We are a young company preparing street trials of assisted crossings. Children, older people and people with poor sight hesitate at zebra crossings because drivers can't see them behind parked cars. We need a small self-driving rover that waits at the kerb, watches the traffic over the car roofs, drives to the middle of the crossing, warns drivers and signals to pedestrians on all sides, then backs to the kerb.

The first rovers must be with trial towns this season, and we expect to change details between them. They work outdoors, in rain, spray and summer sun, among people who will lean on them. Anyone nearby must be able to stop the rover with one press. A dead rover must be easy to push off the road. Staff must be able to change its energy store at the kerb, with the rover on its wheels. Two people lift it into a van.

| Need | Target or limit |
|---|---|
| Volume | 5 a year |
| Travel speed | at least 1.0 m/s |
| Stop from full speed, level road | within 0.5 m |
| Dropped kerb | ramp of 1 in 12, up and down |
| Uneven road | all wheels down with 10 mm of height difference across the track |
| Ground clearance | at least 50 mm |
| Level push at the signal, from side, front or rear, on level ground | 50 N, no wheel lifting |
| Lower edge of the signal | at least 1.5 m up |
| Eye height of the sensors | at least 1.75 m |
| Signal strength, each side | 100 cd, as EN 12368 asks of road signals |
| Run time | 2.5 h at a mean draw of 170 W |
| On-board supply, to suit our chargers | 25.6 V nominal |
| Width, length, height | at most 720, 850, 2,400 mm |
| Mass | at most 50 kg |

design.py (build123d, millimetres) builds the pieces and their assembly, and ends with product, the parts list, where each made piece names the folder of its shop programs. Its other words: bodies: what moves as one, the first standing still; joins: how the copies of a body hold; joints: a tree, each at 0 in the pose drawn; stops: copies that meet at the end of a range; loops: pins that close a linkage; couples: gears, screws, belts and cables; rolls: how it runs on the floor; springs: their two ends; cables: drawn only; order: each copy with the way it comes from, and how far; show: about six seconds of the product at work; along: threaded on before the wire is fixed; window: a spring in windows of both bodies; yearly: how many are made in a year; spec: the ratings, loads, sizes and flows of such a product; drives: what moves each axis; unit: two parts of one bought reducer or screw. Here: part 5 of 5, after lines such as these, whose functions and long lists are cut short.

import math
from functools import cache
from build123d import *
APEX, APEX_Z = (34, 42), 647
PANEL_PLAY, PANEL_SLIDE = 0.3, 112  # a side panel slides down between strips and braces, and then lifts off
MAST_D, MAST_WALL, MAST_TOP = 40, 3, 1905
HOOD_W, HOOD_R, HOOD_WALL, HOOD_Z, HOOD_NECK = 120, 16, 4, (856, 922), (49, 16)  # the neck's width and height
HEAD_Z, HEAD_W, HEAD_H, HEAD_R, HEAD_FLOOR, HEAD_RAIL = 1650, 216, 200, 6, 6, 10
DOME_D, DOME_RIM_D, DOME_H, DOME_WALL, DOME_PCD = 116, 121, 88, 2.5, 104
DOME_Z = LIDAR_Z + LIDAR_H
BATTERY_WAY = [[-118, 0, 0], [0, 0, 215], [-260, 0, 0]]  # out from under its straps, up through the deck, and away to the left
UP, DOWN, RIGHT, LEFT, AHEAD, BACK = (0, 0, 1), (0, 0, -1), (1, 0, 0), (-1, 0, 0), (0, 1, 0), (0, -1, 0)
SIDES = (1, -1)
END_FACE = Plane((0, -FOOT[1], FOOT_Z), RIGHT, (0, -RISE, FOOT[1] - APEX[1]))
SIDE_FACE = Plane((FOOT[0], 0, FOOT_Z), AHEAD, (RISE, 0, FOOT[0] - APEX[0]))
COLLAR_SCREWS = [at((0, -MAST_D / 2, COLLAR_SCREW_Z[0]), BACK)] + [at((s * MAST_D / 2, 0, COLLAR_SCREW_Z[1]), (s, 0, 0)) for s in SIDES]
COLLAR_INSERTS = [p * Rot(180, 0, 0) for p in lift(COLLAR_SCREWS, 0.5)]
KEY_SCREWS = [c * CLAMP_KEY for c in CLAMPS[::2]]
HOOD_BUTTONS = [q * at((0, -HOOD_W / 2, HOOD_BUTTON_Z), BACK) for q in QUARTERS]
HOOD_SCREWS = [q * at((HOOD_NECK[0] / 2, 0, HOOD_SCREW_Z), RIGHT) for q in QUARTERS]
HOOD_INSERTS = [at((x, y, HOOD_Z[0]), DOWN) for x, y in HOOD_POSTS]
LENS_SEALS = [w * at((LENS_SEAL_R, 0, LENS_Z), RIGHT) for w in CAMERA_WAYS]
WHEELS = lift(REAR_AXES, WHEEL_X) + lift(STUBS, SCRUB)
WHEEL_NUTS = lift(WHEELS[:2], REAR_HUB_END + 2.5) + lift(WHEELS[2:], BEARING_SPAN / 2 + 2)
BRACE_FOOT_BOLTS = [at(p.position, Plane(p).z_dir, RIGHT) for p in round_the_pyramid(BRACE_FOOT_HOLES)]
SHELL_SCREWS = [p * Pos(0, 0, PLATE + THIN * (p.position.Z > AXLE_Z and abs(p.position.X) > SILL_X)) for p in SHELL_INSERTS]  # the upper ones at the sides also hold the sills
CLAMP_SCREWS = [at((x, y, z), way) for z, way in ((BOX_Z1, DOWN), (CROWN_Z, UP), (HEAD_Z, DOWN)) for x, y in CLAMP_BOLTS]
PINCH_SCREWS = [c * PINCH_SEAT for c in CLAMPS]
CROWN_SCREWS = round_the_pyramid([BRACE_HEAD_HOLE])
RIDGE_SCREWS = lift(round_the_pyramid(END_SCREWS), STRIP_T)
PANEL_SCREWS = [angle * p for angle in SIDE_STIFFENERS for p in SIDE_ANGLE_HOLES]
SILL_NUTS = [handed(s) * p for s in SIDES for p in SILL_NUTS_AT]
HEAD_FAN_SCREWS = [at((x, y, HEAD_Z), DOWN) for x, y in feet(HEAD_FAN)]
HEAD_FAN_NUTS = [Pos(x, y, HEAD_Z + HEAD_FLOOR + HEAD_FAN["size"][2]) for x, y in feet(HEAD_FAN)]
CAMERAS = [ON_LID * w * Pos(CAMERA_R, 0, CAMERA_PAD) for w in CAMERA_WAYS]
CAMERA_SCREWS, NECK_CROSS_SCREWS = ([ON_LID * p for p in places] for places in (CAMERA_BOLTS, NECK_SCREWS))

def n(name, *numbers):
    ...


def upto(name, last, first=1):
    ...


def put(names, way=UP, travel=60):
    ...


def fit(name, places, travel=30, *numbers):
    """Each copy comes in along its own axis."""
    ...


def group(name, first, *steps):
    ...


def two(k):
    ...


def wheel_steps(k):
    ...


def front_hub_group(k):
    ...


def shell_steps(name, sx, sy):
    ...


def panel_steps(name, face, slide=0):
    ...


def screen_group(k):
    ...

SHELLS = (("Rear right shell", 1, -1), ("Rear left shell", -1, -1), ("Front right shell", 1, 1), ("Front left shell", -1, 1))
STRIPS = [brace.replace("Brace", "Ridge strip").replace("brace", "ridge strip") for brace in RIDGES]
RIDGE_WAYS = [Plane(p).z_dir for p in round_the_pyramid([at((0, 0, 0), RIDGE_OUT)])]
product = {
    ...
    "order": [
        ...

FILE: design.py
        *fit("Crown screw", CROWN_SCREWS), *fit("Brace screw", BRACE_FOOT_BOLTS), *fit("Pinch screw", PINCH_SCREWS, 30, 2), *fit("Clamp screw", CLAMP_SCREWS, 30, 4, 5, 6),
        # Shell and wheels
        *[step for shell in SHELLS for step in shell_steps(*shell)],
        *[step for k in (1, 2) for step in group(f"sill {k}", f"Sill-{k}", fit("Sill nut", SILL_NUTS, 8, *two(k))) + put(f"@sill {k}", (SIDES[k - 1], 0, 0))], *fit("Shell screw", SHELL_SCREWS, 20),
        *front_hub_group(1), *front_hub_group(2), *put("@front hub 1", RIGHT, 70), *put("@front hub 2", LEFT, 70),
        *fit("Rear hub", WHEELS[:2], 60), *fit("Hub washer", WHEELS[:2]), *fit("Bearing washer", WHEELS[2:]), *fit("Wheel nut", WHEEL_NUTS), *[step for k in range(1, 5) for step in wheel_steps(k)],
        # Pyramid
        *panel_steps("End", END_FACE),
        *[step for strip, way in zip(STRIPS, RIDGE_WAYS) for step in put(strip, way)], *fit("Ridge sleeve", RIDGE_SCREWS), *fit("Ridge screw", RIDGE_SCREWS),
        *put("Mast seal-1", UP, MAST_TOP - APEX_Z + 10), *group("collar", "Apex collar-1", fit("Collar insert", COLLAR_INSERTS, 8)), *put("@collar", UP, MAST_TOP - APEX_Z + 10), *fit("Collar screw", COLLAR_SCREWS, 40),
        # The battery goes in by the left side of the pyramid, and is changed the same way: four screws and its plug
        {"put": ["Battery-1"], "path": BATTERY_WAY}, {"put": ["Battery stop-2"], "path": [[0, 0, 25], [0, 8, 0], [0, 0, 190], BATTERY_WAY[2]]},
        {"put": n("Battery stop screw", 3, 4), "path": BATTERY_WAY[1:]}, {"put": ["Battery plug-1"], "path": [[0, 0, 120], BATTERY_WAY[2]]},
        *panel_steps("Side", SIDE_FACE, PANEL_SLIDE), *fit("Panel screw", PANEL_SCREWS, 15),
        # Stop buttons on the mast: the hood's plate goes on first, and is screwed up when they are wired
        *put(["Hood plate-1", "Mast seal-3"], UP, MAST_TOP - HOOD_Z[0] + 10), *put("Port liner-3", BACK, 20),
        *group("button hood", "Button hood-1", fit("Hood insert", HOOD_INSERTS, 8),
               *[put([f"Stop button-{k}", f"Stop button cap-{k}"], Plane(p).z_dir) + put(f"Panel nut-{k + 2}", -Plane(p).z_dir, 40) for k, p in enumerate(HOOD_BUTTONS, 2)]),
        *put("@button hood", UP, MAST_TOP - HOOD_Z[0] + 10), *fit("Hood screw", HOOD_SCREWS), *fit("Hood plate screw", HOOD_INSERTS),
        # Head
        *group("signal box", "Signal box-1", put(upto("Bracket insert", 8) + upto("Post insert", 4)), put(upto("Box sleeve", 3), DOWN), put("Head fan-1"), fit("Head fan screw", HEAD_FAN_SCREWS, 40), fit("Head fan nut", HEAD_FAN_NUTS)),
        *put("@signal box", UP, MAST_TOP - HEAD_Z + 30), *put("Mast clamp-3", UP, MAST_TOP - HEAD_Z + 30), *fit("Key screw", KEY_SCREWS, 30, 2), *fit("Pinch screw", PINCH_SCREWS, 40, 3),
        *fit("Clamp screw", CLAMP_SCREWS, 30, 7, 8, 9), *put("Port liner-2", BACK, 20), *put("Loom grip-1", UP, 20),
        *[step for k in range(1, 5) for step in screen_group(k) + put(f"@screen {k}", UP, HEAD_H)], *put(upto("Bracket screw", 8), UP, 15), *put(upto("Window", 4), UP, HEAD_H),
        *group("dome", "Dome-1", put(upto("Dome insert", 3), DOWN)),
        *group("dome plate", "Dome plate-1", put(upto("Dome plate sleeve", 4))),
        *group("cover", "Camera cover-1", put(upto("Cover sleeve", 4)), put("Feed-through-1"), put("Feed-through nut-1", DOWN), put("Cover seal-1", DOWN, 20), put("Lidar seal-1")),
        *group("lidar", ["Lidar-1", "Lidar window-1"], put("@dome plate"), put(upto("Dome plate screw", 4)), put("Antenna-1"), put("@dome", UP, 90), put(upto("Dome screw", 3), DOWN, 15),
               put("@cover", DOWN), put(upto("Lidar screw", 4), DOWN)),
        *group("lid", "Signal lid-1", put("Lid seal-1", DOWN)),
        *group("cameras", "Camera housing-1", put(upto("Neck insert", 4), DOWN), put(upto("Cover insert", 4)), fit("Lens seal", [p * Rot(180, 0, 0) for p in LENS_SEALS], 10),
               [{"put": [f"Camera-{k}"], "path": [list(Plane(p).x_dir * -16), [0, 0, 50]]} for k, p in enumerate(CAMERAS, 1)], fit("Camera screw", CAMERA_SCREWS),
               put(["Mast seal-2", "Neck seal-1"], DOWN), put("@lid", DOWN), put(upto("Neck screw", 4), DOWN)),
        # The drum is still open when it goes on the mast, and the sensors are plugged before it is shut
        *put("@cameras", UP, 80), *put(upto("Lid screw", 4)), *fit("Neck cross screw", NECK_CROSS_SCREWS), *put("@lidar"), *put(upto("Cover washer", 4), UP, 20), *put(upto("Cover screw", 4), UP, 20),
    ],
    "show": [{"light": True, "seconds": 0.6}, {"move": {"steering": 25, "roll": 200}, "seconds": 1}, {"move": {"steering": -25, "roll": 600}, "seconds": 1.3},
             {"move": {"steering": 0, "roll": 1000}, "seconds": 1.1}, {"light": True, "seconds": 0.8}, {"move": {"roll": 0}, "seconds": 1.8}],
    "spec": {"size": [None, None, DOME_Z + DOME_H], "grams": 40000, "volts": 25.6, "watts": 170, "run_hours": 2.5,
             "loads": [{"on": "Signal box-1", "newtons": 50, "way": [1, 0, 0], "at": [0, 0, HEAD_Z + HEAD_H / 2]}]},
}
